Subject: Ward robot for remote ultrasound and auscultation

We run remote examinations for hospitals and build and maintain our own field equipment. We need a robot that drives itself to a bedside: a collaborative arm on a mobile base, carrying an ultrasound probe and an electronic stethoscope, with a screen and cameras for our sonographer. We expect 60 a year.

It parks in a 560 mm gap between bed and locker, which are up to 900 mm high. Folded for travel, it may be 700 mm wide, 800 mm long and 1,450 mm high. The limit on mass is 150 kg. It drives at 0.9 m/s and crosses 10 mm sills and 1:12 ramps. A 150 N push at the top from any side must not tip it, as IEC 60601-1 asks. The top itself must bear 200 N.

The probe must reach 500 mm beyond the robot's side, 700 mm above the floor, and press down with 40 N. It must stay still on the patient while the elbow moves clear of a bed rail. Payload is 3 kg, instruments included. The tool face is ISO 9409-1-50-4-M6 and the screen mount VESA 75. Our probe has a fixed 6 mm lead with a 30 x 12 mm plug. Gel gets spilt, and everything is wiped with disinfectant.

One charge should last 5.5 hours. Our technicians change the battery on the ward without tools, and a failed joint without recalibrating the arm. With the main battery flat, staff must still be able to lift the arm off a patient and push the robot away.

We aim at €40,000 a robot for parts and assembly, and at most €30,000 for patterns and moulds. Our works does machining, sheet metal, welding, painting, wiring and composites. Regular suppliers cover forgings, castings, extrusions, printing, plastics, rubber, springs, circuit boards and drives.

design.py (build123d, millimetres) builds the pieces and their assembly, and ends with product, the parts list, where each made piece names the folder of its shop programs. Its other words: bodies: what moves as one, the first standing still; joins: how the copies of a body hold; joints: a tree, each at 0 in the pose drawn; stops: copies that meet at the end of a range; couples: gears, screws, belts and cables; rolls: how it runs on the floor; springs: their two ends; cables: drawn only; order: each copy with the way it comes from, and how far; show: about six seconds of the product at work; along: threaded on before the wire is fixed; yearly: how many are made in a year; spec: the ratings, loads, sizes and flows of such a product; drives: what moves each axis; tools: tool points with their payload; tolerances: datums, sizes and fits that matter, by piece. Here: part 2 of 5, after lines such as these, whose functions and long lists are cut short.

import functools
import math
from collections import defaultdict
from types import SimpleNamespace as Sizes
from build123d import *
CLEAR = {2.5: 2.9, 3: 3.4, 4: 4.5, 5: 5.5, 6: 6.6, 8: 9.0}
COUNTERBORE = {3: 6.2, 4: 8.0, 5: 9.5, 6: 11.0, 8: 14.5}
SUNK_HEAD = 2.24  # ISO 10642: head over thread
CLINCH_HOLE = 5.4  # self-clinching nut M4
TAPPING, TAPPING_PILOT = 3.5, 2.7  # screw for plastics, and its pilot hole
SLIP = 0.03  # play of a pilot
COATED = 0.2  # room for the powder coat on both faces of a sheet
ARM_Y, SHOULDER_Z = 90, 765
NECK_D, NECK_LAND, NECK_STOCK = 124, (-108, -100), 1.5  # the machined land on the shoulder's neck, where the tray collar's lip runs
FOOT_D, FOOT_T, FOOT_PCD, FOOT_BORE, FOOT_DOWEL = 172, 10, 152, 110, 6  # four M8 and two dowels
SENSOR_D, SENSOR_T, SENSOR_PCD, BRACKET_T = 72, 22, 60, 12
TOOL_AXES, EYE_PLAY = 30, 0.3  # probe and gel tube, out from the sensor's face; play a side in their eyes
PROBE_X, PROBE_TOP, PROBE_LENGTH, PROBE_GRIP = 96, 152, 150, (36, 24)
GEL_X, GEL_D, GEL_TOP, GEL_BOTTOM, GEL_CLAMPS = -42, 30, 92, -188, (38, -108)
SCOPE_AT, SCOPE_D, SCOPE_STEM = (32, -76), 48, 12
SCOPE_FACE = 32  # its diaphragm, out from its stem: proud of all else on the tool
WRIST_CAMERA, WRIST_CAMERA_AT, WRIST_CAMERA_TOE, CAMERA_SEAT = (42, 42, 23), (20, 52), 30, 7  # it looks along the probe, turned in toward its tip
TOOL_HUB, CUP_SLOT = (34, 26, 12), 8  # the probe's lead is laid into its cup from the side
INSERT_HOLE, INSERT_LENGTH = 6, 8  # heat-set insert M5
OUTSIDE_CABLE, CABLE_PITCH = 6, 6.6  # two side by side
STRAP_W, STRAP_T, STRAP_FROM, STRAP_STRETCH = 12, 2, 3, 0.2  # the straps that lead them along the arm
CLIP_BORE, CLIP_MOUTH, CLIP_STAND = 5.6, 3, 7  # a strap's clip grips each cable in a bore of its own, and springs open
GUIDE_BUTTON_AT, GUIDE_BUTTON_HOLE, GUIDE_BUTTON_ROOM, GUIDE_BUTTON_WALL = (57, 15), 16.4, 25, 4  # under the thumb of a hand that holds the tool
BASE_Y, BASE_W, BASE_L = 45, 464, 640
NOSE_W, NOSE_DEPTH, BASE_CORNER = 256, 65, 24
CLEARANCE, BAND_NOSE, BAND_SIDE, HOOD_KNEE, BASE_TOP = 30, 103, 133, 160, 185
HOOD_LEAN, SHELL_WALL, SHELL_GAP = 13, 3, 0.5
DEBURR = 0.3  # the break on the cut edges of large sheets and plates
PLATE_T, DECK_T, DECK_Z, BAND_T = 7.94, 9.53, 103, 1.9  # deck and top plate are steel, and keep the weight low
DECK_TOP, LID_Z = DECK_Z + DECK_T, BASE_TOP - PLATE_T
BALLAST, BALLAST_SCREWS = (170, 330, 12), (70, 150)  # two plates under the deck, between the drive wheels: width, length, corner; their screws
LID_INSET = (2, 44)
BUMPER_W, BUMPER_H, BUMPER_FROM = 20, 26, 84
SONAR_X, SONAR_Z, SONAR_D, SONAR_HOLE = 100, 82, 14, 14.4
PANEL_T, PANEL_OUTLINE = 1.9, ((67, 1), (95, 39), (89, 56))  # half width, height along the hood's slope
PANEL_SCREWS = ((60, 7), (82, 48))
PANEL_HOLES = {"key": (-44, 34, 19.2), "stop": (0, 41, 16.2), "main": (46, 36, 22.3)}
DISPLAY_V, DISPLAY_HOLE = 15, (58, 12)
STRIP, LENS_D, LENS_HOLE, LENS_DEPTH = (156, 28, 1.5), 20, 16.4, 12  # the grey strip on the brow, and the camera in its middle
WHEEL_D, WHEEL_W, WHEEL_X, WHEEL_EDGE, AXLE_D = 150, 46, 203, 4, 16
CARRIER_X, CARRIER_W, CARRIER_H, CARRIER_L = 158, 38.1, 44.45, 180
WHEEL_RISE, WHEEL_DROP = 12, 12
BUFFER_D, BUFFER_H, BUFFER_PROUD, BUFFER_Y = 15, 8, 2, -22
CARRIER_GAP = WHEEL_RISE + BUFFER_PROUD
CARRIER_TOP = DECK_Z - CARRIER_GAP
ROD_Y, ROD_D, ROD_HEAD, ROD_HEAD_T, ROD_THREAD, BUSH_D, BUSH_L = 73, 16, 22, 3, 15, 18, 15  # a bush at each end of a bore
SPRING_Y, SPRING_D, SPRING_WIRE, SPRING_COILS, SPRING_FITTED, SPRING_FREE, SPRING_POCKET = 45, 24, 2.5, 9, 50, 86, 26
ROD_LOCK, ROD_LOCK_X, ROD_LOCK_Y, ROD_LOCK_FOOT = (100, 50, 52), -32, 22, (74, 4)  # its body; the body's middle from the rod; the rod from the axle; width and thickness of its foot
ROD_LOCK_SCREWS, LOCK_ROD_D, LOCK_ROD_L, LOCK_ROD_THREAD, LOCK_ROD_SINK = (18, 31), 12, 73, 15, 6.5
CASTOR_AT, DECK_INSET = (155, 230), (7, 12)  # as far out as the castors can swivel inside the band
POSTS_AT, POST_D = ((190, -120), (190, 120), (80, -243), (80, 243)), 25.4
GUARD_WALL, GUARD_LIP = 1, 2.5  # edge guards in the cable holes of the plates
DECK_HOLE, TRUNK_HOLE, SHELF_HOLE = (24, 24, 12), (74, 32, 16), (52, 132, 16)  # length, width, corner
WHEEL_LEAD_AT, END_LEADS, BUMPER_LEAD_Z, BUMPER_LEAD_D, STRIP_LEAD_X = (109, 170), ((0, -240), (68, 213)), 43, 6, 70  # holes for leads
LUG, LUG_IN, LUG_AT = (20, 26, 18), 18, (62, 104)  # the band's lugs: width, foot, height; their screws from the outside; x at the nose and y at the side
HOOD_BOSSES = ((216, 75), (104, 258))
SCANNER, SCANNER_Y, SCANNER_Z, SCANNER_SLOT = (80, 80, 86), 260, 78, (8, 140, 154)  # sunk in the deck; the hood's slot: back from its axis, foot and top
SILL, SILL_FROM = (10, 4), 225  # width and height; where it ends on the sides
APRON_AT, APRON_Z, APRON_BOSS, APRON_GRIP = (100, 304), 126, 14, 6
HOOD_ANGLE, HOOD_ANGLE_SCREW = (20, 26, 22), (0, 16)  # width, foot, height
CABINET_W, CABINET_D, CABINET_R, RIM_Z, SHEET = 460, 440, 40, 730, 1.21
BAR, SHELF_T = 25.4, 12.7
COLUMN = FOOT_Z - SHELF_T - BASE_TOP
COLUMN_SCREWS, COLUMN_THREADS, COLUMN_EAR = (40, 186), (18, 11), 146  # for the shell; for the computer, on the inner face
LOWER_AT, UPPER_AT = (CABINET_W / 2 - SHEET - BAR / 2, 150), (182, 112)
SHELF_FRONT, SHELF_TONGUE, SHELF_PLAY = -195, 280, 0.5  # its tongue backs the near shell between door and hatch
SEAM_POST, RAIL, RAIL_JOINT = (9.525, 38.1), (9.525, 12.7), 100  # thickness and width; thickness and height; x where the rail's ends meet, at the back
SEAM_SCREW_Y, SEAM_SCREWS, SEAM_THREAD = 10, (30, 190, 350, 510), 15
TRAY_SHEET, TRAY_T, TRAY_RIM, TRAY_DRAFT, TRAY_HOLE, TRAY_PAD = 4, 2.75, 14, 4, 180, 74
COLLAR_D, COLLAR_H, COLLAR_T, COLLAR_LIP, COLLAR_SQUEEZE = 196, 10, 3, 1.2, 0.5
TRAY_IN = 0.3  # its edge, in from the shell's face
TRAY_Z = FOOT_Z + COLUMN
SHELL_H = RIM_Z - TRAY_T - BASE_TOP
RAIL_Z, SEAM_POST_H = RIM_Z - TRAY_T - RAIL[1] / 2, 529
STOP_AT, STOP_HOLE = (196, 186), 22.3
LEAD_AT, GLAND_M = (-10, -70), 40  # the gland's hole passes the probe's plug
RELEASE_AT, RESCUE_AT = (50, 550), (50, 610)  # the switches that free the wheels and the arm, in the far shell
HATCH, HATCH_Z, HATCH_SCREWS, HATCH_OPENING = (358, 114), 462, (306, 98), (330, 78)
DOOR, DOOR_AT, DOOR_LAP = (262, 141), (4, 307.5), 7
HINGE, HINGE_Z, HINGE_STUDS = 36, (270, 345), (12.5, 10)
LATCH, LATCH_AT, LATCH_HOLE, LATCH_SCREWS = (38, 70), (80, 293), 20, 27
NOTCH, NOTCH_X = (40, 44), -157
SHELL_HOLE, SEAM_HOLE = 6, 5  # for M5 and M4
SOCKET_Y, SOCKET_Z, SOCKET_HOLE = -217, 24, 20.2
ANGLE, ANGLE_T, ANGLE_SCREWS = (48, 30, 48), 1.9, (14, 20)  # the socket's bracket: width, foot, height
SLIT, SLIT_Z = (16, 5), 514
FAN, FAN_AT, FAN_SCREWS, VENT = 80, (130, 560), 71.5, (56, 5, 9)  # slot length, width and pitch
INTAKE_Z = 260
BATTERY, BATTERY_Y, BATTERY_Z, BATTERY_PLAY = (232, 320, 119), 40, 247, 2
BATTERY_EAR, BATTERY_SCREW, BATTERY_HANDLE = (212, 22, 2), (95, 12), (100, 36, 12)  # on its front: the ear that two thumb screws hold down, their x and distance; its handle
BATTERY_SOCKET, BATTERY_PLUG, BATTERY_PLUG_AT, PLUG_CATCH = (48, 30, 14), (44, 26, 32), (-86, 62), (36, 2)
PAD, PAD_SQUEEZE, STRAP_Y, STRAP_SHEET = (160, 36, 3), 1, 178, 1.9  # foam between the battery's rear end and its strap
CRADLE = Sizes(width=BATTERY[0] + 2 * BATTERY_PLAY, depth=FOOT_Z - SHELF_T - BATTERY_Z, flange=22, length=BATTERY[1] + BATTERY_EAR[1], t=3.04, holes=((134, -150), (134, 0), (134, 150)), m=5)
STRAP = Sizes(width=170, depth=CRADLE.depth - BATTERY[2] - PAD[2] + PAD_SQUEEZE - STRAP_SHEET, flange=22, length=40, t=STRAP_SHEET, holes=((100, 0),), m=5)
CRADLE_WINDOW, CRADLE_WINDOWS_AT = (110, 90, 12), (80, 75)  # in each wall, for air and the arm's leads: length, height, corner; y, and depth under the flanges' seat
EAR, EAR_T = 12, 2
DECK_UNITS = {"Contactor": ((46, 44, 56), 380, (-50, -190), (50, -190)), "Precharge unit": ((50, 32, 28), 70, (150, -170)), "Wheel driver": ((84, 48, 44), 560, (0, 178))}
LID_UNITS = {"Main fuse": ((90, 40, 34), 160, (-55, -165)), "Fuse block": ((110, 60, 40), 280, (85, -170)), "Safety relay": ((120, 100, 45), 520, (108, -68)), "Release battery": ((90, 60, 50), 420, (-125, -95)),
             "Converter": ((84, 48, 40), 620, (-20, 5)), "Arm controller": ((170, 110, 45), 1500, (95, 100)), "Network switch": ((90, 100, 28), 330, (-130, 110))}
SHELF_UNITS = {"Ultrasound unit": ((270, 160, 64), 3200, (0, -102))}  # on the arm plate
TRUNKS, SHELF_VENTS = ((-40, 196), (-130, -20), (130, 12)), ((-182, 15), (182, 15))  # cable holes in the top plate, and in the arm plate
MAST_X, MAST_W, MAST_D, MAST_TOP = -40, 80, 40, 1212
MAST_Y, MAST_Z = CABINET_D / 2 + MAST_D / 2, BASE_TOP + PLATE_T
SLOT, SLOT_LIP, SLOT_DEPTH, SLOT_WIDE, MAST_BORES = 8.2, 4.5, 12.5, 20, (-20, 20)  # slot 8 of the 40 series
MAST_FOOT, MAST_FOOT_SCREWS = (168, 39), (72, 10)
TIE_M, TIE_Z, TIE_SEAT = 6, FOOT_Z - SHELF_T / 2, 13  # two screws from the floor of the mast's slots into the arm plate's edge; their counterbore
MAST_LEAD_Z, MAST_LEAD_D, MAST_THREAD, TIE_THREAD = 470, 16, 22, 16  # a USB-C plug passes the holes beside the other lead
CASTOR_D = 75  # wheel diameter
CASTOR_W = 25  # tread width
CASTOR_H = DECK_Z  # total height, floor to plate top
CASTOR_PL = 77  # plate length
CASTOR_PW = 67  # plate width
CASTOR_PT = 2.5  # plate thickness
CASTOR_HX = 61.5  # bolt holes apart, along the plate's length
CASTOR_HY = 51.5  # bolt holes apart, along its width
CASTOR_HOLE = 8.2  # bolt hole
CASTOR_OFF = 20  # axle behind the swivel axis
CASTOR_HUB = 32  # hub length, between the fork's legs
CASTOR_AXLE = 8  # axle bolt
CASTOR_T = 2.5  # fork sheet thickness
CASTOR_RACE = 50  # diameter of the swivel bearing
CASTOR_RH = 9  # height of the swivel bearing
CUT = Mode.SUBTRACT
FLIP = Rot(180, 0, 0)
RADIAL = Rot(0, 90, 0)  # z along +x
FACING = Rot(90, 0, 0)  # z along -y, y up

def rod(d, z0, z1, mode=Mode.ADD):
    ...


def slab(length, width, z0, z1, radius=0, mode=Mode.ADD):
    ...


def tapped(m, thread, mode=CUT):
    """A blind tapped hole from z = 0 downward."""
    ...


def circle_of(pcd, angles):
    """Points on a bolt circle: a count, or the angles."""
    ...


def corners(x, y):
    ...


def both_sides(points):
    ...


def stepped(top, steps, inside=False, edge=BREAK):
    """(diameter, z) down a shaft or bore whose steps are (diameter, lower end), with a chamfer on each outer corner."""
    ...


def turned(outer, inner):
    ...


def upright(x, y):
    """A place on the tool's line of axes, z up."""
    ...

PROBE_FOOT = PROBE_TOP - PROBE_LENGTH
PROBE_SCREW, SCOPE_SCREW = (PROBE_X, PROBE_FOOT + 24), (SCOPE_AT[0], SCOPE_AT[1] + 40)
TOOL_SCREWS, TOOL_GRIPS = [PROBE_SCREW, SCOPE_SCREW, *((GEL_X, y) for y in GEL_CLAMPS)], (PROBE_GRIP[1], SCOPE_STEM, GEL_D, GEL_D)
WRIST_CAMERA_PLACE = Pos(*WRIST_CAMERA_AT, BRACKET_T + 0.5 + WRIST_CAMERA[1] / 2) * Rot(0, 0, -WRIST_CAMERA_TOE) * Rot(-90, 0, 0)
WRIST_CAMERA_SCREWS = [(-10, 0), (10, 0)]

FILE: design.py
def make_tool_bracket():
    arms = [((0, 0), PROBE_SCREW, 34), ((0, 0), (SCOPE_AT[0], SCOPE_AT[1] + 44), 22), ((0, 0), WRIST_CAMERA_AT, 36), ((GEL_X, GEL_CLAMPS[0]), (GEL_X, GEL_CLAMPS[1]), 24)]
    with BuildPart() as bracket:
        with BuildSketch():
            Circle(SENSOR_D / 2 + 2)
            for a, b, width in arms:
                SlotCenterPoint(((a[0] + b[0]) / 2, (a[1] + b[1]) / 2), b, width)
        extrude(amount=BRACKET_T)
        with Locations(upright(PROBE_X, PROBE_FOOT)):  # cup for the probe's grip
            slab(PROBE_GRIP[0] + 9, 2 * (TOOL_AXES - 13), -4, 42, 12)
            with Locations((0, TOOL_AXES / 2 + 3)):
                slab(24, TOOL_AXES - 10, 10, 38)
            slab(PROBE_GRIP[0] + 2 * EYE_PLAY, PROBE_GRIP[1] + 2 * EYE_PLAY, 0, 42, 10, CUT)
            rod(14, -4, 0, CUT)
            with Locations((0, -TOOL_AXES / 2)):
                slab(CUP_SLOT, TOOL_AXES, -4, 42, mode=CUT)
        for x, y, d, high in [*((GEL_X, y, GEL_D, 18) for y in GEL_CLAMPS), (*SCOPE_SCREW, SCOPE_STEM, 16)]:  # eyes for the gel tube and the stethoscope's stem
            with Locations(upright(x, y)):
                rod(d + 9, -high / 2, high / 2)
                with Locations((0, TOOL_AXES / 2 - 1)):
                    slab(15, TOOL_AXES - 2, -high / 2, high / 2)
                rod(d + 2 * EYE_PLAY, -high / 2, high / 2, CUT)
        with Locations(*TOOL_SCREWS):
            rod(CLEAR[5], 0, TOOL_AXES, CUT)
            rod(INSERT_HOLE, 0, INSERT_LENGTH + 1, CUT)
        with Locations(*circle_of(SENSOR_PCD, (0, 90, 180, 270))):
            rod(CLEAR[4], 0, BRACKET_T, CUT)
        with Locations(GUIDE_BUTTON_AT):
            rod(GUIDE_BUTTON_HOLE, 0, BRACKET_T, CUT)
            rod(GUIDE_BUTTON_ROOM, 0, BRACKET_T - GUIDE_BUTTON_WALL, CUT)
        with Locations(WRIST_CAMERA_PLACE):  # the camera's seat
            with Locations((0, 9)):
                slab(32, 36, -CAMERA_SEAT, 0, 4)
            with Locations(*WRIST_CAMERA_SCREWS):
                rod(CLEAR[3], -CAMERA_SEAT, 0, CUT)
    return bracket.part


def make_probe():
    with BuildPart() as probe:
        slab(*PROBE_GRIP, 0, 56, 10)
        for z, width, thick in ((56, *PROBE_GRIP), (84, 44, 26), (112, 66, 28), (132, 78, 26), (143, 66, 20), (PROBE_LENGTH, 26, 12)):
            with BuildSketch(Plane.XY.offset(z)):
                RectangleRounded(width, thick, thick * 10 / 24)
        loft()
    return probe.part


def make_gel_tube():
    top, r = GEL_TOP - GEL_BOTTOM, GEL_D
    with BuildPart() as tube:
        turned([(12, top), (16, top - 2), (16, top - 14), (r - 4, top - 16), (r, top - 22), (r, 22), (r - 4, 14), (12, 10), (8, 0)], [(0, top), (0, 0)])
    return tube.part


def make_stethoscope():
    with BuildPart() as scope:
        turned([(SCOPE_D - 2, SCOPE_FACE), (SCOPE_D, SCOPE_FACE - 2), (SCOPE_D, 2), (SCOPE_D - 10, -7), (20, -10)], [(0, SCOPE_FACE), (0, -10)])
        with Locations(Rot(-90, 0, 0)):
            rod(SCOPE_STEM, 0, 50)
    return scope.part


def make_wrist_camera():
    with BuildPart() as camera:
        slab(*WRIST_CAMERA[:2], 0, WRIST_CAMERA[2], 6)
        with Locations((-9, 0), (9, 0)):
            rod(10, WRIST_CAMERA[2] - 1, WRIST_CAMERA[2], CUT)
        with Locations(*WRIST_CAMERA_SCREWS):
            rod(3, 0, 6, CUT)
    return camera.part


def strap_eye(s):
    return s.d / 2 + STRAP_T + CLIP_STAND


def make_cable_strap(s, turn=0):
    """Its clip holds the two cables side by side, or with a quarter turn one over the other."""
    eye = Pos(strap_eye(s), 0) * Rot(0, 0, turn)
    with BuildPart() as strap:
        with BuildSketch():
            Circle(s.d / 2 + STRAP_T)
            Rectangle(strap_eye(s), OUTSIDE_CABLE + STRAP_T, align=(Align.MIN, Align.CENTER))
            with Locations(eye):
                RectangleRounded(OUTSIDE_CABLE + 2 * STRAP_T, CABLE_PITCH + OUTSIDE_CABLE + 2 * STRAP_T, 3)
            with Locations(*[eye * Pos(0, side * CABLE_PITCH / 2) for side in (-1, 1)]):
                Circle(CLIP_BORE / 2, mode=CUT)
                Rectangle(OUTSIDE_CABLE, CLIP_MOUTH, align=(Align.MIN, Align.CENTER), mode=CUT)
            Circle(s.d / 2 - STRAP_STRETCH, mode=CUT)
        extrude(amount=STRAP_W)
    return strap.part


# ================================================================ base
HOOD_SLOPE = math.degrees(math.atan2(HOOD_LEAN, HOOD_KNEE - BAND_NOSE))
PANEL_PLACE = Pos(0, -BASE_L / 2, BAND_NOSE) * Rot(90 - HOOD_SLOPE, 0, 0)
BROW_PLACE = Pos(0, (HOOD_LEAN + LID_INSET[1] - BASE_L) / 2, (HOOD_KNEE + LID_Z) / 2) * Rot(math.degrees(math.atan2(LID_Z - HOOD_KNEE, LID_INSET[1] - HOOD_LEAN)), 0, 0)
BUMPER_LEAD = Pos(0, -BASE_L / 2, BUMPER_LEAD_Z) * FACING
CHEEK = math.degrees(math.atan2(NOSE_DEPTH, (BASE_W - NOSE_W) / 2))
CHEEK_PLACE, CHEEK_LENGTH = Pos(NOSE_W / 2, -BASE_L / 2) * Rot(0, 0, CHEEK) * FACING, math.hypot(NOSE_DEPTH, (BASE_W - NOSE_W) / 2)
CHEEK_FROM, CHEEK_TO = BASE_CORNER * math.tan(math.radians(CHEEK / 2)), CHEEK_LENGTH - BASE_CORNER * math.tan(math.radians(45 - CHEEK / 2))
LUG_PLACES = [Pos(side * x, y, DECK_Z) * Rot(0, 0, side * turn) * Rot(0, 180, 0) for side in (-1, 1) for x, y, turn in ((LUG_AT[0], BAND_T - BASE_L / 2, 0), (BASE_W / 2 - BAND_T, -LUG_AT[1], 90))]
APRON_PLACES = [Pos(side * APRON_AT[0], -APRON_AT[1], APRON_Z) * FACING for side in (-1, 1)]
SONAR_PLACES = [Pos(side * x, -y, SONAR_Z) * Rot(0, 0, side * turn) * FACING for side in (-1, 1)
                for x, y, turn in ((SONAR_X, BASE_L / 2, 0), ((BASE_W + NOSE_W) / 4, (BASE_L - NOSE_DEPTH) / 2, CHEEK))]


def base_outline(side=0.0, end=0.0, radius=BASE_CORNER):
    """The base's eight-sided plan, drawn in by so much at its sides and ends."""
    nose, corner = (NOSE_W / 2 - 0.29 * side, BASE_L / 2 - end), (BASE_W / 2 - side, BASE_L / 2 - NOSE_DEPTH - end + 0.444 * side)
    right = [(nose[0], -nose[1]), (corner[0], -corner[1]), corner, nose]
    with BuildSketch(mode=Mode.PRIVATE) as plan:
        Polygon(*right, *[(-x, -y) for x, y in right], align=None)
        fillet(plan.vertices(), radius)
    return plan.sketch


def seam_line(outline):
    """A plan, raised to the seam between band and hood: low at the ends, and rising along the cheeks."""
    lift = lambda p: p + Vector(0, 0, BAND_NOSE if abs(p.X) < NOSE_W / 2 + BASE_CORNER else BAND_SIDE)
    return Wire([Edge.make_three_point_arc(*(lift(e @ t) for t in (0, 0.5, 1))) if e.geom_type == GeomType.CIRCLE else Edge.make_line(lift(e @ 0), lift(e @ 1)) for e in outline.wire().order_edges()])


@functools.cache
def base_skin(wall=0):
    """The outside, or the room inside that wall, which ends in an upright lip under the top plate."""
    levels = [(CLEARANCE, 0, 0), (HOOD_KNEE - wall / 2, 1, HOOD_LEAN), *((z, *LID_INSET) for z in sorted({LID_Z - wall / 2, LID_Z}))]
    floor, *upper = (Pos(0, 0, z) * base_outline(side + wall, end + wall, BASE_CORNER - wall).wire() for z, side, end in levels)
    return Solid.make_loft([floor, seam_line(base_outline(wall, wall, BASE_CORNER - wall)), *upper], ruled=True)


def below_seam(rise=0.0):
    """The near half of all that lies under the seam."""
    low, high = BAND_NOSE - 1 + rise, BAND_SIDE - 1 + rise
    side = Face(Wire.make_polygon([(-BASE_W, 0), (BASE_W, 0), (BASE_W, high), (CHEEK_TO, high), (CHEEK_FROM, low), (-BASE_W, low)]))
    right = CHEEK_PLACE * Pos(0, 0, 20) * Solid.extrude(side, (0, 0, -BASE_L)) & Pos(0, -BASE_L - SHELL_GAP / 2) * Solid.make_box(BASE_W, BASE_L, BASE_TOP)
    return right.fuse(right.mirror(Plane.YZ))


def cut_edges(piece, thickness):
    """Where the two sides of a sheet meet its outline and its openings."""
    edges = [edge for face in piece.faces() if face.area > thickness * face.outer_wire().length for edge in face.edges()]
    return [edge for edge in edges if edges.count(edge) == 1 and not edge.is_closed]


def make_band():
    with BuildPart() as band:
        with BuildSketch(Plane.XY.offset(CLEARANCE)):
            add(base_outline())
            offset(amount=-BAND_T, mode=CUT)
        extrude(amount=BAND_SIDE)
        add(below_seam(), mode=Mode.INTERSECT)
        with Locations(*SONAR_PLACES):
            rod(SONAR_HOLE, -5, 1, CUT)
        with Locations(BUMPER_LEAD):
            rod(BUMPER_LEAD_D, -5, 1, CUT)
        chamfer(cut_edges(band, BAND_T), DEBURR)
    return band.part


def panel_outline(inset=0):
    right = [(x - inset, v + inset * (1 - k)) for k, (x, v) in enumerate(PANEL_OUTLINE)]
    with BuildSketch(mode=Mode.PRIVATE) as outline:
        Polygon(*right, *[(-x, v) for x, v in right[::-1]], align=None)
        fillet(outline.vertices(), 4)
    return outline.sketch


def make_hood(panel):
    """With the control panel's openings, or with the laser scanner's slot."""
    with BuildPart() as hood:
        add(base_skin())
        add(base_skin(SHELL_WALL), mode=CUT)
        for (x, y), size in zip(HOOD_BOSSES, ((60, 12), (12, 60))):  # bosses under the top plate
            with Locations(*both_sides([(x + (size[0] - 12) / 2, -y - (size[1] - 12) / 2)])):
                slab(*size, LID_Z - 14, LID_Z)
        if not panel:
            sill = base_outline() - base_outline(SILL[0], SILL[0] + HOOD_LEAN / 2, BASE_CORNER - SILL[0])
            extrude(Pos(0, 0, SCANNER_SLOT[1]) * split(sill, Plane.XZ.offset(SILL_FROM), mode=Mode.PRIVATE), amount=SILL[1], dir=(0, 0, -1))
            with Locations(*APRON_PLACES):
                rod(APRON_BOSS, 0, BASE_L / 2 - APRON_AT[1])
        with BuildPart(mode=Mode.INTERSECT):
            add(base_skin())
            add(below_seam(SHELL_GAP), mode=CUT)
            with Locations((0, (BASE_L - SHELL_GAP) / 2)):
                slab(2 * BASE_W, BASE_L, 0, BASE_TOP, mode=CUT)
        with Locations(*both_sides([(x, -y) for x, y in HOOD_BOSSES])):
            rod(TAPPING_PILOT, LID_Z - 11, LID_Z, CUT)
        if panel:
            with Locations(BROW_PLACE):
                rod(LENS_HOLE, -5, 1, CUT)
                with Locations((STRIP_LEAD_X, 0)):
                    rod(6, -5, 1, CUT)
            with Locations(PANEL_PLACE):
                with Locations(*both_sides(PANEL_SCREWS)):
                    rod(8, -8, -1)
                    rod(TAPPING_PILOT, -8, 1, CUT)
                with Locations(*[(u, v) for u, v, _ in PANEL_HOLES.values()]):
                    rod(27, -8, 1, CUT)
                with Locations(*[(u, v) for u, v, d in PANEL_HOLES.values() if d > 19]):
                    rod(33, -8, 1, CUT)
                with Locations((0, DISPLAY_V)):
                    slab(DISPLAY_HOLE[0] + 2, DISPLAY_HOLE[1] + 2, -8, 1, mode=CUT)
        else:
            behind, foot, top = SCANNER_SLOT
            with BuildSketch(Plane.YZ):
                with Locations((-BASE_L / 2, (foot + top) / 2)):
                    SlotOverall(2 * (BASE_L / 2 - SCANNER_Y + behind), top - foot)
            extrude(amount=BASE_W, both=True, mode=CUT)
            with Locations(*APRON_PLACES):
                rod(CLEAR[4], 0, APRON_GRIP, CUT)
                rod(COUNTERBORE[4] + 0.5, APRON_GRIP, BASE_L / 2 - APRON_AT[1], CUT)
    return hood.part


def panel_face():
    with BuildSketch(mode=Mode.PRIVATE) as face:
        add(panel_outline())
        for u, v, d in [*PANEL_HOLES.values(), *((u, v, 3.9) for u, v in both_sides(PANEL_SCREWS))]:
            with Locations((u, v)):
                Circle(d / 2, mode=CUT)
        with Locations((0, DISPLAY_V)):
            Rectangle(*DISPLAY_HOLE, mode=CUT)
    return face.sketch


def plate(face, thickness, threads=()):
    """A cut plate with holes (x, y, d) that are drilled through it."""
    with BuildPart() as piece:
        extrude(face, amount=thickness)
        for d in sorted({d for _, _, d in threads}):
            with Locations(*[(x, y) for x, y, size in threads if size == d]):
                rod(d, 0, thickness, CUT)
    return piece.part


def make_control_panel():
    return plate(panel_face(), PANEL_T)


def pierce(points, d):
    with Locations(*points):
        Circle(d / 2, mode=CUT)


def opening(size, grow=0.0):
    """A round hole, a slot or a rounded rectangle from (length, width, corner)."""
    length, width, corner = size[0] + 2 * grow, size[1] + 2 * grow, size[2] + grow
    with BuildSketch(mode=Mode.PRIVATE) as hole:
        if length == width == 2 * corner:
            Circle(corner)
        elif width == 2 * corner:
            SlotOverall(length, width)
        else:
            RectangleRounded(length, width, corner)
    return hole.sketch


def make_edge_guard(size, thickness):
    """z = 0 is the plate's face."""
    with BuildPart() as guard:
        extrude(opening(size, GUARD_LIP) - opening(size, -GUARD_WALL), amount=GUARD_WALL)
        extrude(opening(size) - opening(size, -GUARD_WALL), amount=-thickness)
    return guard.part


def ears(size, at=(0, 0)):
    return [(at[0] + side * (size[0] + EAR) / 2, at[1]) for side in (-1, 1)]


def ear_threads(table):
    return [(x, y, 4) for size, _, *spots in table.values() for at in spots for x, y in ears(size, at)]


POST_POINTS = both_sides(POSTS_AT)
ROD_POINTS, LEAD_POINTS = corners(CARRIER_X, ROD_Y), [*both_sides([WHEEL_LEAD_AT]), *END_LEADS]
CASTOR_BOLTS = [(x + a, y + b) for x, y in corners(*CASTOR_AT) for a, b in corners(CASTOR_HX / 2, CASTOR_HY / 2)]
LUG_POINTS = corners(BASE_W / 2 - LUG_IN, LUG_AT[1]) + corners(LUG_AT[0], BASE_L / 2 - LUG_IN)
BOSS_POINTS = [p for x, y in HOOD_BOSSES for p in corners(x, y)]
LOCK_ROD_POINTS = [(side * CARRIER_X, side * ROD_LOCK_Y) for side in (1, -1)]
BALLAST_POINTS = corners(*BALLAST_SCREWS)
ROD_LOCK_POINTS = [(ROD_LOCK_X + x, y) for x, y in corners(*ROD_LOCK_SCREWS)]
DECK_THREADS = [*((x, y, 8) for x, y in POST_POINTS + CASTOR_BOLTS + BALLAST_POINTS), *((side * (CARRIER_X + x), side * (ROD_LOCK_Y + y), 5) for side in (1, -1) for x, y in ROD_LOCK_POINTS),
                *((x, y, 4) for x, y in LUG_POINTS + ears(SCANNER, (0, SCANNER_Y)) + both_sides([(APRON_AT[0], APRON_AT[1] - HOOD_ANGLE_SCREW[1])])), *ear_threads(DECK_UNITS)]


def deck_face():
    with BuildSketch(mode=Mode.PRIVATE) as face:
        add(base_outline(*DECK_INSET))
        with Locations((-WHEEL_X - 20, 0), (WHEEL_X + 20, 0)):
            RectangleRounded(WHEEL_W + 48, WHEEL_D + 10, 6, mode=CUT)
        with Locations((0, SCANNER_Y + SCANNER[1] / 2)):
            RectangleRounded(SCANNER[0] + 1, 2 * SCANNER[1] + 1, 3, mode=CUT)
        pierce(ROD_POINTS, CLEAR[8])
        pierce(LOCK_ROD_POINTS, LOCK_ROD_D + 2)
        pierce(LEAD_POINTS, DECK_HOLE[0])
    return face.sketch


def make_deck():
    return plate(deck_face(), DECK_T, DECK_THREADS)


def make_ballast_plate():
    return plate(opening(BALLAST), PLATE_T, [(x, y, CLEAR[8]) for x, y in BALLAST_POINTS])


MAST_FOOT_POINTS = [(MAST_X + x, MAST_Y + y) for x, y in corners(*MAST_FOOT_SCREWS)]
ANGLE_POINTS = both_sides([ANGLE_SCREWS])
LID_THREADS = [*((x, y, 6) for x, y in MAST_FOOT_POINTS), *ear_threads(LID_UNITS),
               *((NOTCH_X + x, SOCKET_Y + y, 4) for x, y in ANGLE_POINTS), *((x, y + BASE_Y, 4.2) for x, y in BOSS_POINTS)]


SEAM_POST_X = CABINET_W / 2 - SHEET - SEAM_POST[0] / 2
# Countersunk screws and their size: flush below, where the hoods slide.
LID_SINKS = [*((Pos(x, y + BASE_Y, PLATE_T), 8) for x, y in POST_POINTS), *((Pos(x, y) * FLIP, 8) for x, y in corners(*LOWER_AT)), *((Pos(x, y) * FLIP, 4) for x, y in corners(SEAM_POST_X, SEAM_SCREW_Y))]


def lid_face():
    """About the cabinet's middle. It roofs the base, and is the whole floor of the cabinet."""
    with BuildSketch(mode=Mode.PRIVATE) as face:
        with Locations((0, BASE_Y)):
            add(base_outline(*LID_INSET))
        RectangleRounded(CABINET_W, CABINET_D, CABINET_R)
        with Locations(*TRUNKS):
            add(opening(TRUNK_HOLE), mode=CUT)
    return face.sketch


def make_top_plate():
    with BuildPart() as top:
        add(plate(lid_face(), PLATE_T, LID_THREADS))
        for place, m in LID_SINKS:
            with Locations(place):
                CounterSinkHole(CLEAR[m] / 2, SUNK_HEAD * m / 2, PLATE_T, 90)
        chamfer(cut_edges(top, PLATE_T), DEBURR)
    return top.part


def post_profile():
    top = LID_Z - DECK_TOP
    return stepped(top, [(POST_D - 1.4, 0)]), [(CLEAR[8], top), (CLEAR[8], 0)]


def make_post():
    with BuildPart() as post:
        turned(*post_profile())
    return post.part


AXLE_Z = WHEEL_D / 2 - CARRIER_TOP
SPRING_SEAT, BUFFER_SEAT, BUFFER_POCKET = CARRIER_GAP - SPRING_FITTED, BUFFER_PROUD - BUFFER_H, BUFFER_D + 0.5
GRUB_X, GUIDES, POCKETS = (-9, 9), [(0, -ROD_Y), (0, ROD_Y)], [(0, -SPRING_Y), (0, SPRING_Y)]


def make_wheel_carrier():
    """z = 0 is its top; the axle runs along x."""
    with BuildPart() as carrier:
        slab(CARRIER_W, CARRIER_L, -CARRIER_H, 0)
        with Locations(*GUIDES):
            rod(BUSH_D, -CARRIER_H, 0, CUT)
        with Locations(*POCKETS):
            rod(SPRING_POCKET, SPRING_SEAT, 0, CUT)
        with Locations(Pos(0, 0, AXLE_Z) * RADIAL):
            rod(AXLE_D, -CARRIER_W, CARRIER_W, CUT)
        with Locations(*[(x, 0) for x in GRUB_X]):
            rod(8, -CARRIER_H, AXLE_Z, CUT)
        with Locations((0, BUFFER_Y)):
            rod(BUFFER_POCKET, BUFFER_SEAT, 0, CUT)
        with Locations((0, ROD_LOCK_Y)):
            rod(CLEAR[6], -CARRIER_H, 0, CUT)
            rod(COUNTERBORE[6], -CARRIER_H, LOCK_ROD_SINK - CARRIER_H, CUT)
    return carrier.part


ROD_LENGTH = CARRIER_H + CARRIER_GAP + WHEEL_DROP


def rod_profile():
    return stepped(0, [(ROD_D - 0.04, -ROD_LENGTH), (ROD_HEAD - 0.6, -ROD_LENGTH - ROD_HEAD_T)]), [(0, 0), (0, -ROD_LENGTH - ROD_HEAD_T)]


def make_guide_rod():
    with BuildPart() as guide:
        turned(*rod_profile())
        tapped(8, ROD_THREAD)
    return guide.part


def make_tube(d, bore, length):
    with BuildPart() as tube:
        rod(d, 0, length)
        rod(bore, 0, length, CUT)
    return tube.part


def make_wheel_spring():
    return make_tube(SPRING_D, SPRING_D - 2 * SPRING_WIRE, SPRING_FITTED)


def make_wheel_buffer():
    with BuildPart() as buffer:
        rod(BUFFER_D, 0, BUFFER_H)
        fillet(buffer.edges().group_by(Axis.Z)[-1], 1.5)
    return buffer.part


def make_rod_lock():
    """z = 0 is its foot, the rod runs along z."""
    with BuildPart() as lock:
        with Locations((ROD_LOCK_X, 0)):
            slab(*ROD_LOCK[:2], 0, ROD_LOCK[2], 6)
            slab(2 * ROD_LOCK_SCREWS[0] + 14, ROD_LOCK_FOOT[0], 0, ROD_LOCK_FOOT[1], 4)
        rod(LOCK_ROD_D + 0.1, 0, ROD_LOCK[2], CUT)
        with Locations(*ROD_LOCK_POINTS):
            rod(CLEAR[5], 0, ROD_LOCK_FOOT[1], CUT)
    return lock.part


def make_lock_rod():
    with BuildPart() as pin:
        add(make_dowel(LOCK_ROD_D, LOCK_ROD_L))
        rod(6, 0, LOCK_ROD_THREAD, CUT)
    return pin.part


def make_hub_axle():
    """The hub motor's fixed part; z along the axle, outward."""
    inner = CARRIER_X - CARRIER_W / 2 - WHEEL_X - 2
    with BuildPart() as axle:
        rod(AXLE_D - SLIP, inner, 0)
        rod(24, CARRIER_X + CARRIER_W / 2 - WHEEL_X, 0)
        rod(100, -WHEEL_W / 2, 12)
        with Locations((AXLE_D / 2 + 0.5, 0)):  # flat for the set screws
            slab(4, AXLE_D, inner, inner + CARRIER_W, mode=CUT)
    return axle.part


def make_drive_wheel():
    with BuildPart() as wheel:
        rod(WHEEL_D, -WHEEL_W / 2, WHEEL_W / 2)
        fillet(wheel.edges().filter_by(GeomType.CIRCLE), WHEEL_EDGE)
        rod(100.8, -WHEEL_W / 2, 12.4, CUT)
        rod(112, WHEEL_W / 2 - 2, WHEEL_W / 2, CUT)
    return wheel.part


def make_castor_plate():
    with BuildPart() as plate:
        with Locations((0, 0, -CASTOR_PT / 2)):
            Box(CASTOR_PL, CASTOR_PW, CASTOR_PT)
        fillet(plate.edges().filter_by(Axis.Z), 2.5 * CASTOR_PT)
        with GridLocations(CASTOR_HX, CASTOR_HY, 2, 2):
            Hole(CASTOR_HOLE / 2)
        with Locations((0, 0, -CASTOR_PT)):  # upper ball race
            Cone(0.36 * CASTOR_RACE, 0.46 * CASTOR_RACE, 0.45 * CASTOR_RH, rotation=(180, 0, 0), align=(Align.CENTER, Align.CENTER, Align.MIN))
        floor = CASTOR_PT + CASTOR_RH + CASTOR_T
        with Locations((0, 0, -floor / 2 - 0.2)):  # king pin, riveted under the fork
            Cylinder(CASTOR_AXLE / 2 + 1, floor + 0.4 - CASTOR_PT)
        with Locations((0, 0, -floor - 0.2)):
            Cone(0.8 * CASTOR_AXLE + 1, 0.6 * CASTOR_AXLE, 0.3 * CASTOR_AXLE, rotation=(180, 0, 0), align=(Align.CENTER, Align.CENTER, Align.MIN))
        Cylinder(0.8 * CASTOR_AXLE, CASTOR_PT, mode=Mode.SUBTRACT)  # the pin's head lies sunk in the plate
    return plate.part


def make_castor_fork():
    top, axle = -CASTOR_PT - CASTOR_RH, CASTOR_D / 2 - CASTOR_H
    with BuildPart() as fork:
        with BuildSketch(Plane.YZ):  # bent sheet: a crown and two legs
            with Locations((0, top - CASTOR_H)):
                RectangleRounded(CASTOR_HUB + 2 * CASTOR_T, 2 * CASTOR_H, 2.5 * CASTOR_T)
                RectangleRounded(CASTOR_HUB, 2 * CASTOR_H - 2 * CASTOR_T, 1.5 * CASTOR_T, mode=Mode.SUBTRACT)
        extrude(amount=2 * CASTOR_D, both=True)
        with BuildSketch(Plane.XZ):  # outline from the side
            with Locations((-CASTOR_OFF, axle)):
                Circle(1.3 * CASTOR_AXLE)
            with Locations((0, top - CASTOR_RH / 2)):
                Rectangle(CASTOR_RACE, CASTOR_RH)
            make_hull()
        extrude(amount=CASTOR_D, both=True, mode=Mode.INTERSECT)
        with Locations((0, 0, top)):  # lower ball race
            Cone(CASTOR_RACE / 2, 0.46 * CASTOR_RACE, 0.5 * CASTOR_RH, align=(Align.CENTER, Align.CENTER, Align.MIN))
        with Locations((0, 0, top)):
            Cylinder(CASTOR_AXLE / 2 + 1.1, 3 * CASTOR_RH, mode=Mode.SUBTRACT)
        with Locations(Location((-CASTOR_OFF, 0, axle), (90, 0, 0))):
            Cylinder(CASTOR_AXLE / 2, CASTOR_HUB + 2 * CASTOR_T + 1.6 * CASTOR_AXLE)
        for side in (-1, 1):  # bolt head and nut
            with BuildSketch(Plane((-CASTOR_OFF, side * (CASTOR_HUB / 2 + CASTOR_T), axle), (1, 0, 0), (0, side, 0))):
                RegularPolygon(0.8 * CASTOR_AXLE, 6, major_radius=False)
            extrude(amount=0.65 * CASTOR_AXLE)
    return fork.part


def make_castor_wheel():
    with BuildPart() as wheel:
        with Locations(Location((-CASTOR_OFF, 0, CASTOR_D / 2 - CASTOR_H), (90, 0, 0))):
            Cylinder(CASTOR_D / 2, CASTOR_W)
        fillet(wheel.edges().filter_by(GeomType.CIRCLE), 0.16 * CASTOR_W)
        for side in (-1, 1):
            with Locations(Location((-CASTOR_OFF, side * CASTOR_W / 2, CASTOR_D / 2 - CASTOR_H), (90, 0, 0))):
                Cylinder(0.38 * CASTOR_D, 0.06 * CASTOR_W, mode=Mode.SUBTRACT)  # the rim lies in from the tread
                Cylinder(0.33 * CASTOR_D, 0.6 * CASTOR_W, mode=Mode.SUBTRACT)
        with Locations(Location((-CASTOR_OFF, 0, CASTOR_D / 2 - CASTOR_H), (90, 0, 0))):
            Cylinder(0.9 * CASTOR_AXLE + 2, CASTOR_HUB - 0.4)
            Cylinder(CASTOR_AXLE / 2 + 0.1, 2 * CASTOR_HUB, mode=Mode.SUBTRACT)
    return wheel.part

def make_top_hat(hat):
    """Flanges on z = 0 to t, the web above them."""
    t, x, out = hat.t, hat.width / 2, hat.width / 2 + hat.t + hat.flange
    right = [(out, 0), (out, t), (x + t, t), (x + t, hat.depth + t)], [(x, hat.depth), (x, 0)]
    with BuildPart() as piece:
        with BuildSketch(Plane.XZ) as section:
            Polygon(*right[0], *[(-a, b) for a, b in right[0][::-1]], *[(-a, b) for a, b in right[1][::-1]], *right[1], align=None)
            for points, radius in (([right[0][2], right[1][0]], t), ([right[0][3], right[1][1]], 2 * t)):
                fillet([v for v in section.vertices() if any(math.dist((abs(v.X), v.Y), p) < 1e-6 for p in points)], radius)
        extrude(amount=hat.length / 2, both=True)
        with Locations(*both_sides(hat.holes)):
            rod(CLEAR[hat.m], 0, t, CUT)
    return piece.part


CRADLE_Y = BATTERY_Y - BATTERY_EAR[1] / 2
BATTERY_POINTS = both_sides([(BATTERY_SCREW[0], -BATTERY[1] / 2 - BATTERY_SCREW[1])])
CRADLE_NUTS = [(x, CRADLE_Y - BATTERY_Y - y) for x, y in BATTERY_POINTS]
BATTERY_FRONT = Pos(0, -BATTERY[1] / 2) * FACING


def make_battery_cradle():
    with BuildPart() as cradle:
        add(make_top_hat(CRADLE))
        with BuildSketch(Plane.YZ):
            with Locations(*both_sides([CRADLE_WINDOWS_AT])):
                RectangleRounded(*CRADLE_WINDOW)
        extrude(amount=CRADLE.width, both=True, mode=CUT)
        with Locations(*CRADLE_NUTS):
            rod(CLINCH_HOLE, CRADLE.depth, CRADLE.depth + CRADLE.t, CUT)
    return cradle.part


def make_battery():
    """Its front, with ear, handle and socket, looks toward -y."""
    (span, out, bar), top = BATTERY_HANDLE, BATTERY_SOCKET[2]
    with BuildPart() as pack:
        slab(*BATTERY[:2], 0, BATTERY[2])
        fillet(pack.edges().filter_by(Axis.Y) + pack.edges().filter_by(Axis.X).group_by(Axis.Y)[-1], 4)
        with Locations((0, -BATTERY[1] / 2)):
            slab(BATTERY_EAR[0], 2 * BATTERY_EAR[1], 0, BATTERY_EAR[2], 4)
            slab(span, 2 * out, (BATTERY[2] - bar) / 2, (BATTERY[2] + bar) / 2, 12)
        with Locations((0, (bar - out - BATTERY[1]) / 2)):
            slab(span - 2 * bar, out - bar, (BATTERY[2] - bar) / 2, (BATTERY[2] + bar) / 2, 4, CUT)
        with Locations(*BATTERY_POINTS):
            rod(CLEAR[4], 0, BATTERY_EAR[2], CUT)
        with Locations(BATTERY_FRONT * Pos(*BATTERY_PLUG_AT)):  # the socket, with a ledge for the plug's catches
            slab(*BATTERY_SOCKET[:2], 0, top, 3)
            slab(PLUG_CATCH[0], 22, 2, top, mode=CUT)
            slab(PLUG_CATCH[0] + 3, 22, 2, top - PLUG_CATCH[1], mode=CUT)
    return pack.part


def make_battery_plug():
    with BuildPart() as plug:
        slab(*BATTERY_PLUG[:2], 0, BATTERY_PLUG[2], 3)
        slab(PLUG_CATCH[0] - 6, 21.6, -11, 0, 2)
        snap_arms(*PLUG_CATCH, 8)
    return plug.part


def make_battery_pad():
    with BuildPart() as pad:
        slab(*PAD[:2], 0, PAD[2])
    return pad.part


def make_unit(size):
    """A boxed electrical unit with two ears, and fins on top."""
    length, width, height = size
    with BuildPart() as unit:
        slab(length, width, 0, height, 3)
        slab(length + 2 * EAR, min(width - 6, 40), 0, EAR_T, 2)
        with Locations(*ears(size)):
            rod(CLEAR[4], 0, EAR_T, CUT)
        with GridLocations(10, 0, int(length // 10) - 1, 1):
            slab(4, width - 16, height - 3, height, mode=CUT)
    return unit.part


def make_scanner():
    """z = 0 is the seat of its ears."""
    foot = SCANNER_Z - DECK_TOP
    top, waist = foot + SCANNER[2], foot + SCANNER[2] / 2
    with BuildPart() as scanner:
        slab(*SCANNER[:2], foot, waist, 6)
        slab(SCANNER[0] + 2 * EAR, 40, 0, EAR_T, 2)
        turned([(54, top), (60, top - 3), (74, waist)], [(0, top), (0, waist)])
        with Locations(*ears(SCANNER)):
            rod(CLEAR[4], 0, EAR_T, CUT)
    return scanner.part


def make_bumper():
    with BuildPart() as edge:
        extrude(base_outline(-BUMPER_W, -BUMPER_W, BASE_CORNER + BUMPER_W), amount=BUMPER_H)
        fillet(edge.edges().filter_by(Plane.XY), 9)
        extrude(base_outline(), amount=BUMPER_H, mode=CUT)
        split(bisect_by=Plane.XZ.offset(BUMPER_FROM))
    return edge.part


def snap_arms(hole, panel, width):
    """Two sprung arms that catch behind a coated panel, across a hole of that size."""
    x, catch = hole / 2, -panel - COATED
    with BuildSketch(Plane.XZ, mode=Mode.PRIVATE) as arms:
        Polygon((x - 1.1, 0), (x - 1.1, -8), (x - 0.4, -8), (x + 0.6, catch - 1), (x + 0.6, catch), (x - 0.2, catch), (x - 0.2, 0), align=None)
        mirror(about=Plane.YZ)
    extrude(arms.sketch, amount=width / 2, both=True)


def make_sonar():
    with BuildPart() as sonar:
        rod(SONAR_D + 3, 0, 1.2)
        rod(SONAR_D, -12, 0)
        with Locations((-SONAR_D / 2, 0), (SONAR_D / 2, 0)):
            slab(4, 4, -12, 0, mode=CUT)
        snap_arms(SONAR_HOLE, BAND_T, 3)
    return sonar.part


def make_panel_unit(thread, depth, head):
    """A switch or socket for a round panel hole; head: (diameter, z) from its top down to the panel."""
    with BuildPart() as unit:
        turned([*head, (thread, 0), (thread, -12)], [(0, head[0][1]), (0, -12)])
        slab(0.7 * thread, 0.7 * thread, -depth, -12, 1)
    return unit.part


def make_stop_button(thread, d):
    return make_panel_unit(thread, 38, [(0.6 * d, 0.62 * d), (0.92 * d, 0.58 * d), (d, 0.5 * d), (d, 0.27 * d), (0.55 * d, 0.22 * d), (0.55 * d, 4), (thread + 6, 4), (thread + 6, 0)])


def make_turn_switch(thread, d, grip):
    with BuildPart() as switch:
        add(make_panel_unit(thread, 36, [(d - 4, 8), (d, 6), (d, 0)]))
        slab(*grip, 8, 20, 1.2)
    return switch.part


def make_guide_button():
    return make_panel_unit(16, 16, [(13, 4), (14, 2.5), (19, 2.5), (20, 1.5), (20, 0)])


def make_socket():
    with BuildPart() as socket:
        add(make_panel_unit(20, 16, [(20, 11), (20, 2), (25, 2), (25, 0)]))
        rod(16, 3, 11, CUT)
        with Locations(*circle_of(8, 4)):
            rod(2, 3, 9)
    return socket.part


def make_cable_gland():
    with BuildPart() as gland:
        m = GLAND_M
        add(make_panel_unit(m, 13, [(m - 6, 20), (m + 3, 16), (m + 3, 6), (m, 6), (m, 3), (m + 8, 3), (m + 8, 0)]))
        with GridLocations(0, CABLE_PITCH, 1, 2):
            rod(OUTSIDE_CABLE + 0.1, -13, 20, CUT)
    return gland.part


def make_panel_nut(thread):
    with BuildPart() as nut:
        with BuildSketch():
            RegularPolygon(max(thread / 2 + 3.5, 0.66 * thread), 6)
            Circle(thread / 2, mode=CUT)
        extrude(amount=-4)
    return nut.part


def make_display():
    with BuildPart() as display:
        slab(DISPLAY_HOLE[0] + 6, DISPLAY_HOLE[1] + 6, 0, 2, 2)
        slab(DISPLAY_HOLE[0] - 6, DISPLAY_HOLE[1] - 0.4, -10, 0)
        snap_arms(DISPLAY_HOLE[0], PANEL_T, 6)
    return display.part


def make_lamp_strip():
    with BuildPart() as strip:
        slab(*STRIP[:2], 0, STRIP[2], 3)
        rod(LENS_D + 0.5, 0, STRIP[2], CUT)
    return strip.part


def make_rear_camera():
    d = LENS_HOLE - 0.4
    with BuildPart() as camera:
        turned([(8, 3.5), (12, 2.6), (LENS_D - 2, 2.6), (LENS_D, 1.6), (LENS_D, 0), (d, 0), (d, -LENS_DEPTH)], [(0, 3.5), (0, -LENS_DEPTH)])
        with Locations((-d / 2, 0), (d / 2, 0)):
            slab(4, 4, -LENS_DEPTH, 0, mode=CUT)
        snap_arms(LENS_HOLE, SHELL_WALL, 3)
    return camera.part


# ================================================================ cabinet
COLUMN_EAR_PLACE = Pos(-BAR / 2, 0, COLUMN_EAR) * Rot(0, -90, 0)


def make_column():
    with BuildPart() as column:
        slab(BAR, BAR, 0, COLUMN)
        with Locations(FLIP, Pos(0, 0, COLUMN)):
            tapped(8, COLUMN_THREADS[0])
        with Locations(*[Pos(BAR / 2, 0, z) * RADIAL for z in COLUMN_SCREWS]):
            tapped(5, COLUMN_THREADS[1])
        with Locations(COLUMN_EAR_PLACE):
            tapped(4, COLUMN_THREADS[1])
    return column.part


SEAM_POST_ENDS = [Pos(0, side * SEAM_SCREW_Y) * FLIP for side in (-1, 1)]
SEAM_POST_HOLES = [Pos(SEAM_POST[0] / 2, side * SEAM_SCREW_Y, z) * RADIAL for side in (-1, 1) for z in SEAM_SCREWS]


def make_seam_post():
    """Stands on the top plate and in a notch of the arm plate."""
    with BuildPart() as post:
        slab(*SEAM_POST, 0, SEAM_POST_H)
        with Locations(*SEAM_POST_ENDS):
            tapped(4, SEAM_THREAD)
        with Locations(*SEAM_POST_HOLES):
            rod(4, -SEAM_POST[0], 0, CUT)
    return post.part


RAIL_SIDE_Y, RAIL_BACK_X = (SEAM_SCREW_Y, LOWER_AT[1]), (-RAIL_JOINT, RAIL_JOINT - SEAM_SCREW_Y, RAIL_JOINT + SEAM_SCREW_Y)


def on_sides(spots, inset=0.0):
    """Places on both narrow sides of the cabinet from (y, z), for each shell half; z looks outward."""
    return [Pos(side * (CABINET_W / 2 - inset), half * y, z) * Rot(0, 90 * side, 0) for side in (-1, 1) for half in (-1, 1) for y, z in spots]


def rail_holes(inset, z):
    return on_sides([(y, z) for y in RAIL_SIDE_Y], inset) + [Pos(x, CABINET_D / 2 - inset, z) * Rot(-90, 0, 0) for x in RAIL_BACK_X]


def make_rim_rail():
    """z = 0 is the middle of its height."""
    with BuildPart() as rail:
        for inset, mode in ((SHEET, Mode.ADD), (SHEET + RAIL[0], CUT)):
            slab(CABINET_W - 2 * inset, CABINET_D - 2 * inset, -RAIL[1] / 2, RAIL[1] / 2, CABINET_R - inset, mode)
        with Locations((RAIL_JOINT, CABINET_D / 2)):
            slab(2 * SHELL_GAP, CABINET_R, -RAIL[1], RAIL[1], mode=CUT)
        with Locations(*rail_holes(SHEET, 0)):
            rod(4, -RAIL[0], 0, CUT)
    return rail.part


TIE_POINTS = [MAST_X + x for x in MAST_BORES]
SHELF_BACK = CABINET_D / 2 - SHEET
FOOT_DOWELS = [(x, ARM_Y + y) for x, y in circle_of(FOOT_PCD, (0, 180))]
SHELF_THREADS = [*((x, ARM_Y + y, 8) for x, y in circle_of(FOOT_PCD, 4)), *((x, y, CLEAR[8]) for x, y in corners(*LOWER_AT)), *ear_threads(SHELF_UNITS),
                 *((DOOR_AT[0] + x, at - y, hat.m) for hat, at in ((CRADLE, CRADLE_Y), (STRAP, STRAP_Y)) for x, y in both_sides(hat.holes))]


def shelf_face():
    with BuildSketch(mode=Mode.PRIVATE) as face:
        with Locations((0, (SHELF_BACK + SHELF_FRONT) / 2)):
            RectangleRounded(CABINET_W - 2 * SHEET - 2 * SHELF_PLAY, SHELF_BACK - SHELF_FRONT, CABINET_R)
        with Locations((0, SHELF_FRONT)):
            RectangleRounded(SHELF_TONGUE, 2 * (SHELF_BACK - SHELF_PLAY + SHELF_FRONT), 6)
        with Locations(*both_sides([(SEAM_POST_X + SEAM_POST[0] / 2, 0)])):
            Rectangle(2 * SEAM_POST[0] + SHELF_PLAY, SEAM_POST[1] + 2 * SHELF_PLAY, mode=CUT)
        pierce(corners(*UPPER_AT), CLEAR[8] + 1)
        pierce([(0, ARM_Y)], 60)
        with Locations(*SHELF_VENTS):  # for air and cables
            add(opening(SHELF_HOLE), mode=CUT)
    return face.sketch


def make_arm_plate():
    with BuildPart() as shelf:
        add(plate(shelf_face(), SHELF_T, [*SHELF_THREADS, *((x, y, FOOT_DOWEL) for x, y in FOOT_DOWELS)]))
        with Locations(*[Pos(x, SHELF_BACK, SHELF_T / 2) * Rot(-90, 0, 0) for x in TIE_POINTS]):
            tapped(TIE_M, TIE_THREAD)
    return shelf.part


HINGE_X = DOOR_AT[0] - DOOR[0] / 2 - 0.5
HATCH_POINTS = [(x, HATCH_Z + z) for x, z in corners(HATCH_SCREWS[0] / 2, HATCH_SCREWS[1] / 2)]
FAN_POINTS = [(x + a, z + b) for x, z in both_sides([FAN_AT]) for a, b in corners(FAN_SCREWS / 2, FAN_SCREWS / 2)]
SLIT_ANGLE = 55
# Screws in the narrow sides of a shell half, as (y, z): into the columns, and into the seam posts and the rail.
COLUMN_SPOTS = [(LOWER_AT[1], BASE_TOP + z) for z in COLUMN_SCREWS]
SEAM_SPOTS = [(SEAM_SCREW_Y, BASE_TOP + z) for z in SEAM_SCREWS] + [(y, RAIL_Z) for y in RAIL_SIDE_Y]


def hinge_studs(side):
    return [(HINGE_X + side * HINGE_STUDS[0], z + b) for z in HINGE_Z for b in (-HINGE_STUDS[1], HINGE_STUDS[1])]


def shell_openings(near):
    """What is cut from the wide face of a shell half: x as in the robot, and the height above the floor."""
    with BuildSketch(mode=Mode.PRIVATE) as cut:
        if near:
            with Locations((0, HATCH_Z)):
                RectangleRounded(*HATCH_OPENING, 6)
            with Locations(DOOR_AT):
                RectangleRounded(DOOR[0] - 2 * DOOR_LAP, DOOR[1] - 2 * DOOR_LAP, 4)
            with Locations((NOTCH_X, BASE_TOP)):
                Rectangle(NOTCH[0], 2 * NOTCH[1])
            holes = [(HATCH_POINTS, CLINCH_HOLE), (hinge_studs(-1), CLEAR[4])]
        else:
            with Locations(*both_sides([FAN_AT, (FAN_AT[0], INTAKE_Z)])):
                with GridLocations(0, VENT[2], 1, 7):
                    SlotOverall(*VENT[:2])
            holes = [([RELEASE_AT, RESCUE_AT], STOP_HOLE), (FAN_POINTS, CLEAR[4]), ([(x, RAIL_Z) for x in RAIL_BACK_X], SEAM_HOLE),
                     ([(x, TIE_Z) for x in TIE_POINTS], CLEAR[TIE_M] + 1.4), ([(MAST_X, MAST_LEAD_Z)], MAST_LEAD_D + 1)]
        for points, d in holes:
            with Locations(*points):
                Circle(d / 2)
    return cut.sketch


def make_shell(near):
    side = -1 if near else 1
    with BuildPart() as shell:
        slab(CABINET_W, CABINET_D, BASE_TOP, BASE_TOP + SHELL_H, CABINET_R)
        slab(CABINET_W - 2 * SHEET, CABINET_D - 2 * SHEET, 0, RIM_Z, CABINET_R - SHEET, CUT)
        with Locations((0, -side * (CABINET_D - SHELL_GAP) / 2)):
            slab(2 * CABINET_W, CABINET_D, 0, RIM_Z, mode=CUT)
        extrude(Pos(0, side * CABINET_D / 2) * FACING * shell_openings(near), amount=4, both=True, mode=CUT)
        for spots, d in ((COLUMN_SPOTS, SHELL_HOLE), (SEAM_SPOTS, SEAM_HOLE)):
            with Locations(*[Pos(0, side * y, z) * RADIAL for y, z in spots]):
                rod(d, -CABINET_W, CABINET_W, CUT)
        if near:
            with Locations(Pos(CABINET_W / 2 - CABINET_R, CABINET_R - CABINET_D / 2, SLIT_Z) * Rot(0, 0, SLIT_ANGLE) * FACING):
                slab(*SLIT, CABINET_R - 5, CABINET_R + 2, 2, CUT)
        chamfer(cut_edges(shell, SHEET), DEBURR)
    return shell.part


def hatch_face():
    with BuildSketch(mode=Mode.PRIVATE) as face:
        RectangleRounded(*HATCH, 8)
        pierce(corners(HATCH_SCREWS[0] / 2, HATCH_SCREWS[1] / 2), CLEAR[4])
    return face.sketch


def make_hatch():
    with BuildPart() as hatch:
        extrude(hatch_face(), amount=SHEET)
        chamfer(cut_edges(hatch, SHEET), DEBURR)
    return hatch.part


def door_face():
    with BuildSketch(mode=Mode.PRIVATE) as face:
        RectangleRounded(*DOOR, 4)
        with Locations((-DOOR_AT[0], -DOOR_AT[1])):
            pierce(hinge_studs(1), CLEAR[4])
            pierce([LATCH_AT], LATCH_HOLE)
            pierce([(LATCH_AT[0], LATCH_AT[1] + z) for z in (-LATCH_SCREWS, LATCH_SCREWS)], CLEAR[3])
    return face.sketch


def make_door():
    with BuildPart() as door:
        extrude(door_face(), amount=SHEET)
        chamfer(cut_edges(door, SHEET), DEBURR)
    return door.part


KNUCKLE = 5.6


def make_hinge_leaf(moving):
    """z = 0 is the cabinet's face, the pin runs along y."""
    side, seat = (1, SHEET) if moving else (-1, 0)
    with BuildPart() as leaf:
        with Locations((side * (HINGE / 4 + 0.25), 0)):
            slab(HINGE / 2 - 0.5, HINGE, seat, seat + KNUCKLE - SHEET / 2, 1.5)
        with Locations(Pos(0, 0, KNUCKLE) * FACING):
            rod(8.6, -HINGE / 2, HINGE / 2, CUT)
            for z0, z1 in ((-HINGE / 2, -6.2), (6.2, HINGE / 2)) if moving else ((-6, 6),):
                rod(8, z0, z1)
                with Locations((side * 3, seat + (KNUCKLE - SHEET / 2) / 2 - KNUCKLE + 0.5)):
                    slab(5, KNUCKLE - SHEET / 2 - 1, z0, z1)
            rod(3.1, -HINGE / 2, HINGE / 2, CUT) if moving else rod(3, -HINGE / 2, HINGE / 2)
        with Locations(*[(side * HINGE_STUDS[0], y) for y in (-HINGE_STUDS[1], HINGE_STUDS[1])]):
            rod(4, seat - 6.5, seat)
    return leaf.part


def make_latch_body():
    with BuildPart() as body:
        slab(*LATCH, 0, 8, 4)
        rod(LATCH_HOLE - 0.4, -8, 0)
        rod(28.4, 3, 8, CUT)
        rod(10.2, -8, 3, CUT)
        with Locations((0, -LATCH_SCREWS), (0, LATCH_SCREWS)):
            rod(3, 0, 6.5, CUT)
    return body.part


def make_latch_knob():
    with BuildPart() as knob:
        rod(28, 3.1, 7)
        slab(6, 26, 7, 12, 2)
        rod(10, -8.2, 3.1)
        slab(7, 7, -10.2, -8.2)
        rod(4, -10.2, 0, CUT)
    return knob.part


def make_latch_tongue():
    reach, behind = DOOR_AT[0] + DOOR[0] / 2 - LATCH_AT[0] - 3, -2 * (SHEET + COATED) - 0.1
    with BuildPart() as tongue:
        with BuildSketch(Plane.XZ):
            Polygon((-9, -8.2), (-9, -10.2), (38, -10.2), (43, behind - 2), (reach, behind - 2), (reach, behind), (41.5, behind), (36.5, -8.2), align=None)
        extrude(amount=7, both=True)
        slab(7.05, 7.05, -11, -8, mode=CUT)
    return tongue.part


def tray_plug(grow=0.0):
    """The tray's hollow, or its outside with grow the wall; z = 0 is the top of its rim."""
    depth = RIM_Z - TRAY_Z - TRAY_T + grow
    with BuildPart(mode=Mode.PRIVATE) as plug:
        for z in (0, -depth):
            inset = TRAY_RIM - grow - z * math.tan(math.radians(TRAY_DRAFT))
            x, y, pad = CABINET_W / 2 - inset, CABINET_D / 2 - inset, TRAY_PAD - 0.586 * (inset - TRAY_RIM)
            with BuildSketch(Plane.XY.offset(z)) as outline:
                Polygon((-x, -y), (x, -y), (x, y - pad), (x - pad, y), (-x, y), align=None)
                fillet(outline.vertices(), CABINET_R - inset)
        loft(ruled=True)
        fillet(plug.edges().group_by(Axis.Z)[0], 7 + grow)
    return plug.part


TRAY_HOLES = [(0, ARM_Y, TRAY_HOLE), (*LEAD_AT, GLAND_M + 0.4), *((x, y, CLEAR[8]) for x, y in corners(*UPPER_AT))]


def make_tray():
    with BuildPart() as tray:
        slab(CABINET_W - 2 * TRAY_IN, CABINET_D - 2 * TRAY_IN, -TRAY_T, 0, CABINET_R - TRAY_IN)
        add(tray_plug(TRAY_T))
        add(tray_plug(), mode=CUT)
        fillet(tray.faces().sort_by(Axis.Z)[-1].inner_wires()[0].edges(), TRAY_T)
        for x, y, d in [*TRAY_HOLES, (*STOP_AT, STOP_HOLE)]:
            with Locations((x, y)):
                rod(d, -RIM_Z, 0, CUT)
    return tray.part


def collar_profile():
    """z = 0 is the tray's floor: its top, from the rim to the lip, and its underside, which has a spigot for the tray's hole."""
    lip, spigot = NECK_D - 2 * COLLAR_SQUEEZE, TRAY_HOLE - 0.6
    top = [(COLLAR_D, 0), (COLLAR_D - 2, COLLAR_T - 1), (COLLAR_D - 6, COLLAR_T), (spigot - 8, COLLAR_T), (lip + 12, COLLAR_H - 1), (lip, COLLAR_H)]
    return top, [(spigot, 0), (spigot - 0.4, -TRAY_T), (spigot - 5, -TRAY_T), (spigot - 7, 0), (lip + 12, COLLAR_H - 1 - COLLAR_T), (lip, COLLAR_H - COLLAR_LIP)]


def make_tray_collar():
    """Keeps spills out of the cabinet, and fingers out of the gap round the shoulder."""
    with BuildPart() as collar:
        turned(*collar_profile())
    return collar.part


def make_angle(size, screws, eye=None):
    """Its foot lies on z = 0, the back of its upright on y = 0; eye: diameter and height of a hole in the upright."""
    width, foot, height = size
    with BuildPart() as bracket:
        with BuildSketch(Plane.YZ) as section:
            Polygon((0, 0), (foot, 0), (foot, ANGLE_T), (ANGLE_T, ANGLE_T), (ANGLE_T, height), (0, height), align=None)
            for corner, radius in ((ANGLE_T, ANGLE_T), (0, 2 * ANGLE_T)):
                fillet([v for v in section.vertices() if math.dist((v.X, v.Y), (corner, corner)) < 1e-6], radius)
        extrude(amount=width / 2, both=True)
        with Locations(*screws):
            rod(CLEAR[4], 0, ANGLE_T, CUT)
        if eye:
            with Locations(Pos(0, 0, eye[1]) * FACING):
                rod(eye[0], -ANGLE_T, 0, CUT)
    return bracket.part


def make_socket_bracket():
    return make_angle(ANGLE, ANGLE_POINTS, (SOCKET_HOLE, SOCKET_Z))


HOOD_ANGLE_EYE = (CLINCH_HOLE, APRON_Z - DECK_TOP)


def make_hood_bracket():
    return make_angle(HOOD_ANGLE, [HOOD_ANGLE_SCREW], HOOD_ANGLE_EYE)


def make_band_lug():
    return make_angle(LUG, [(0, LUG_IN - BAND_T)])
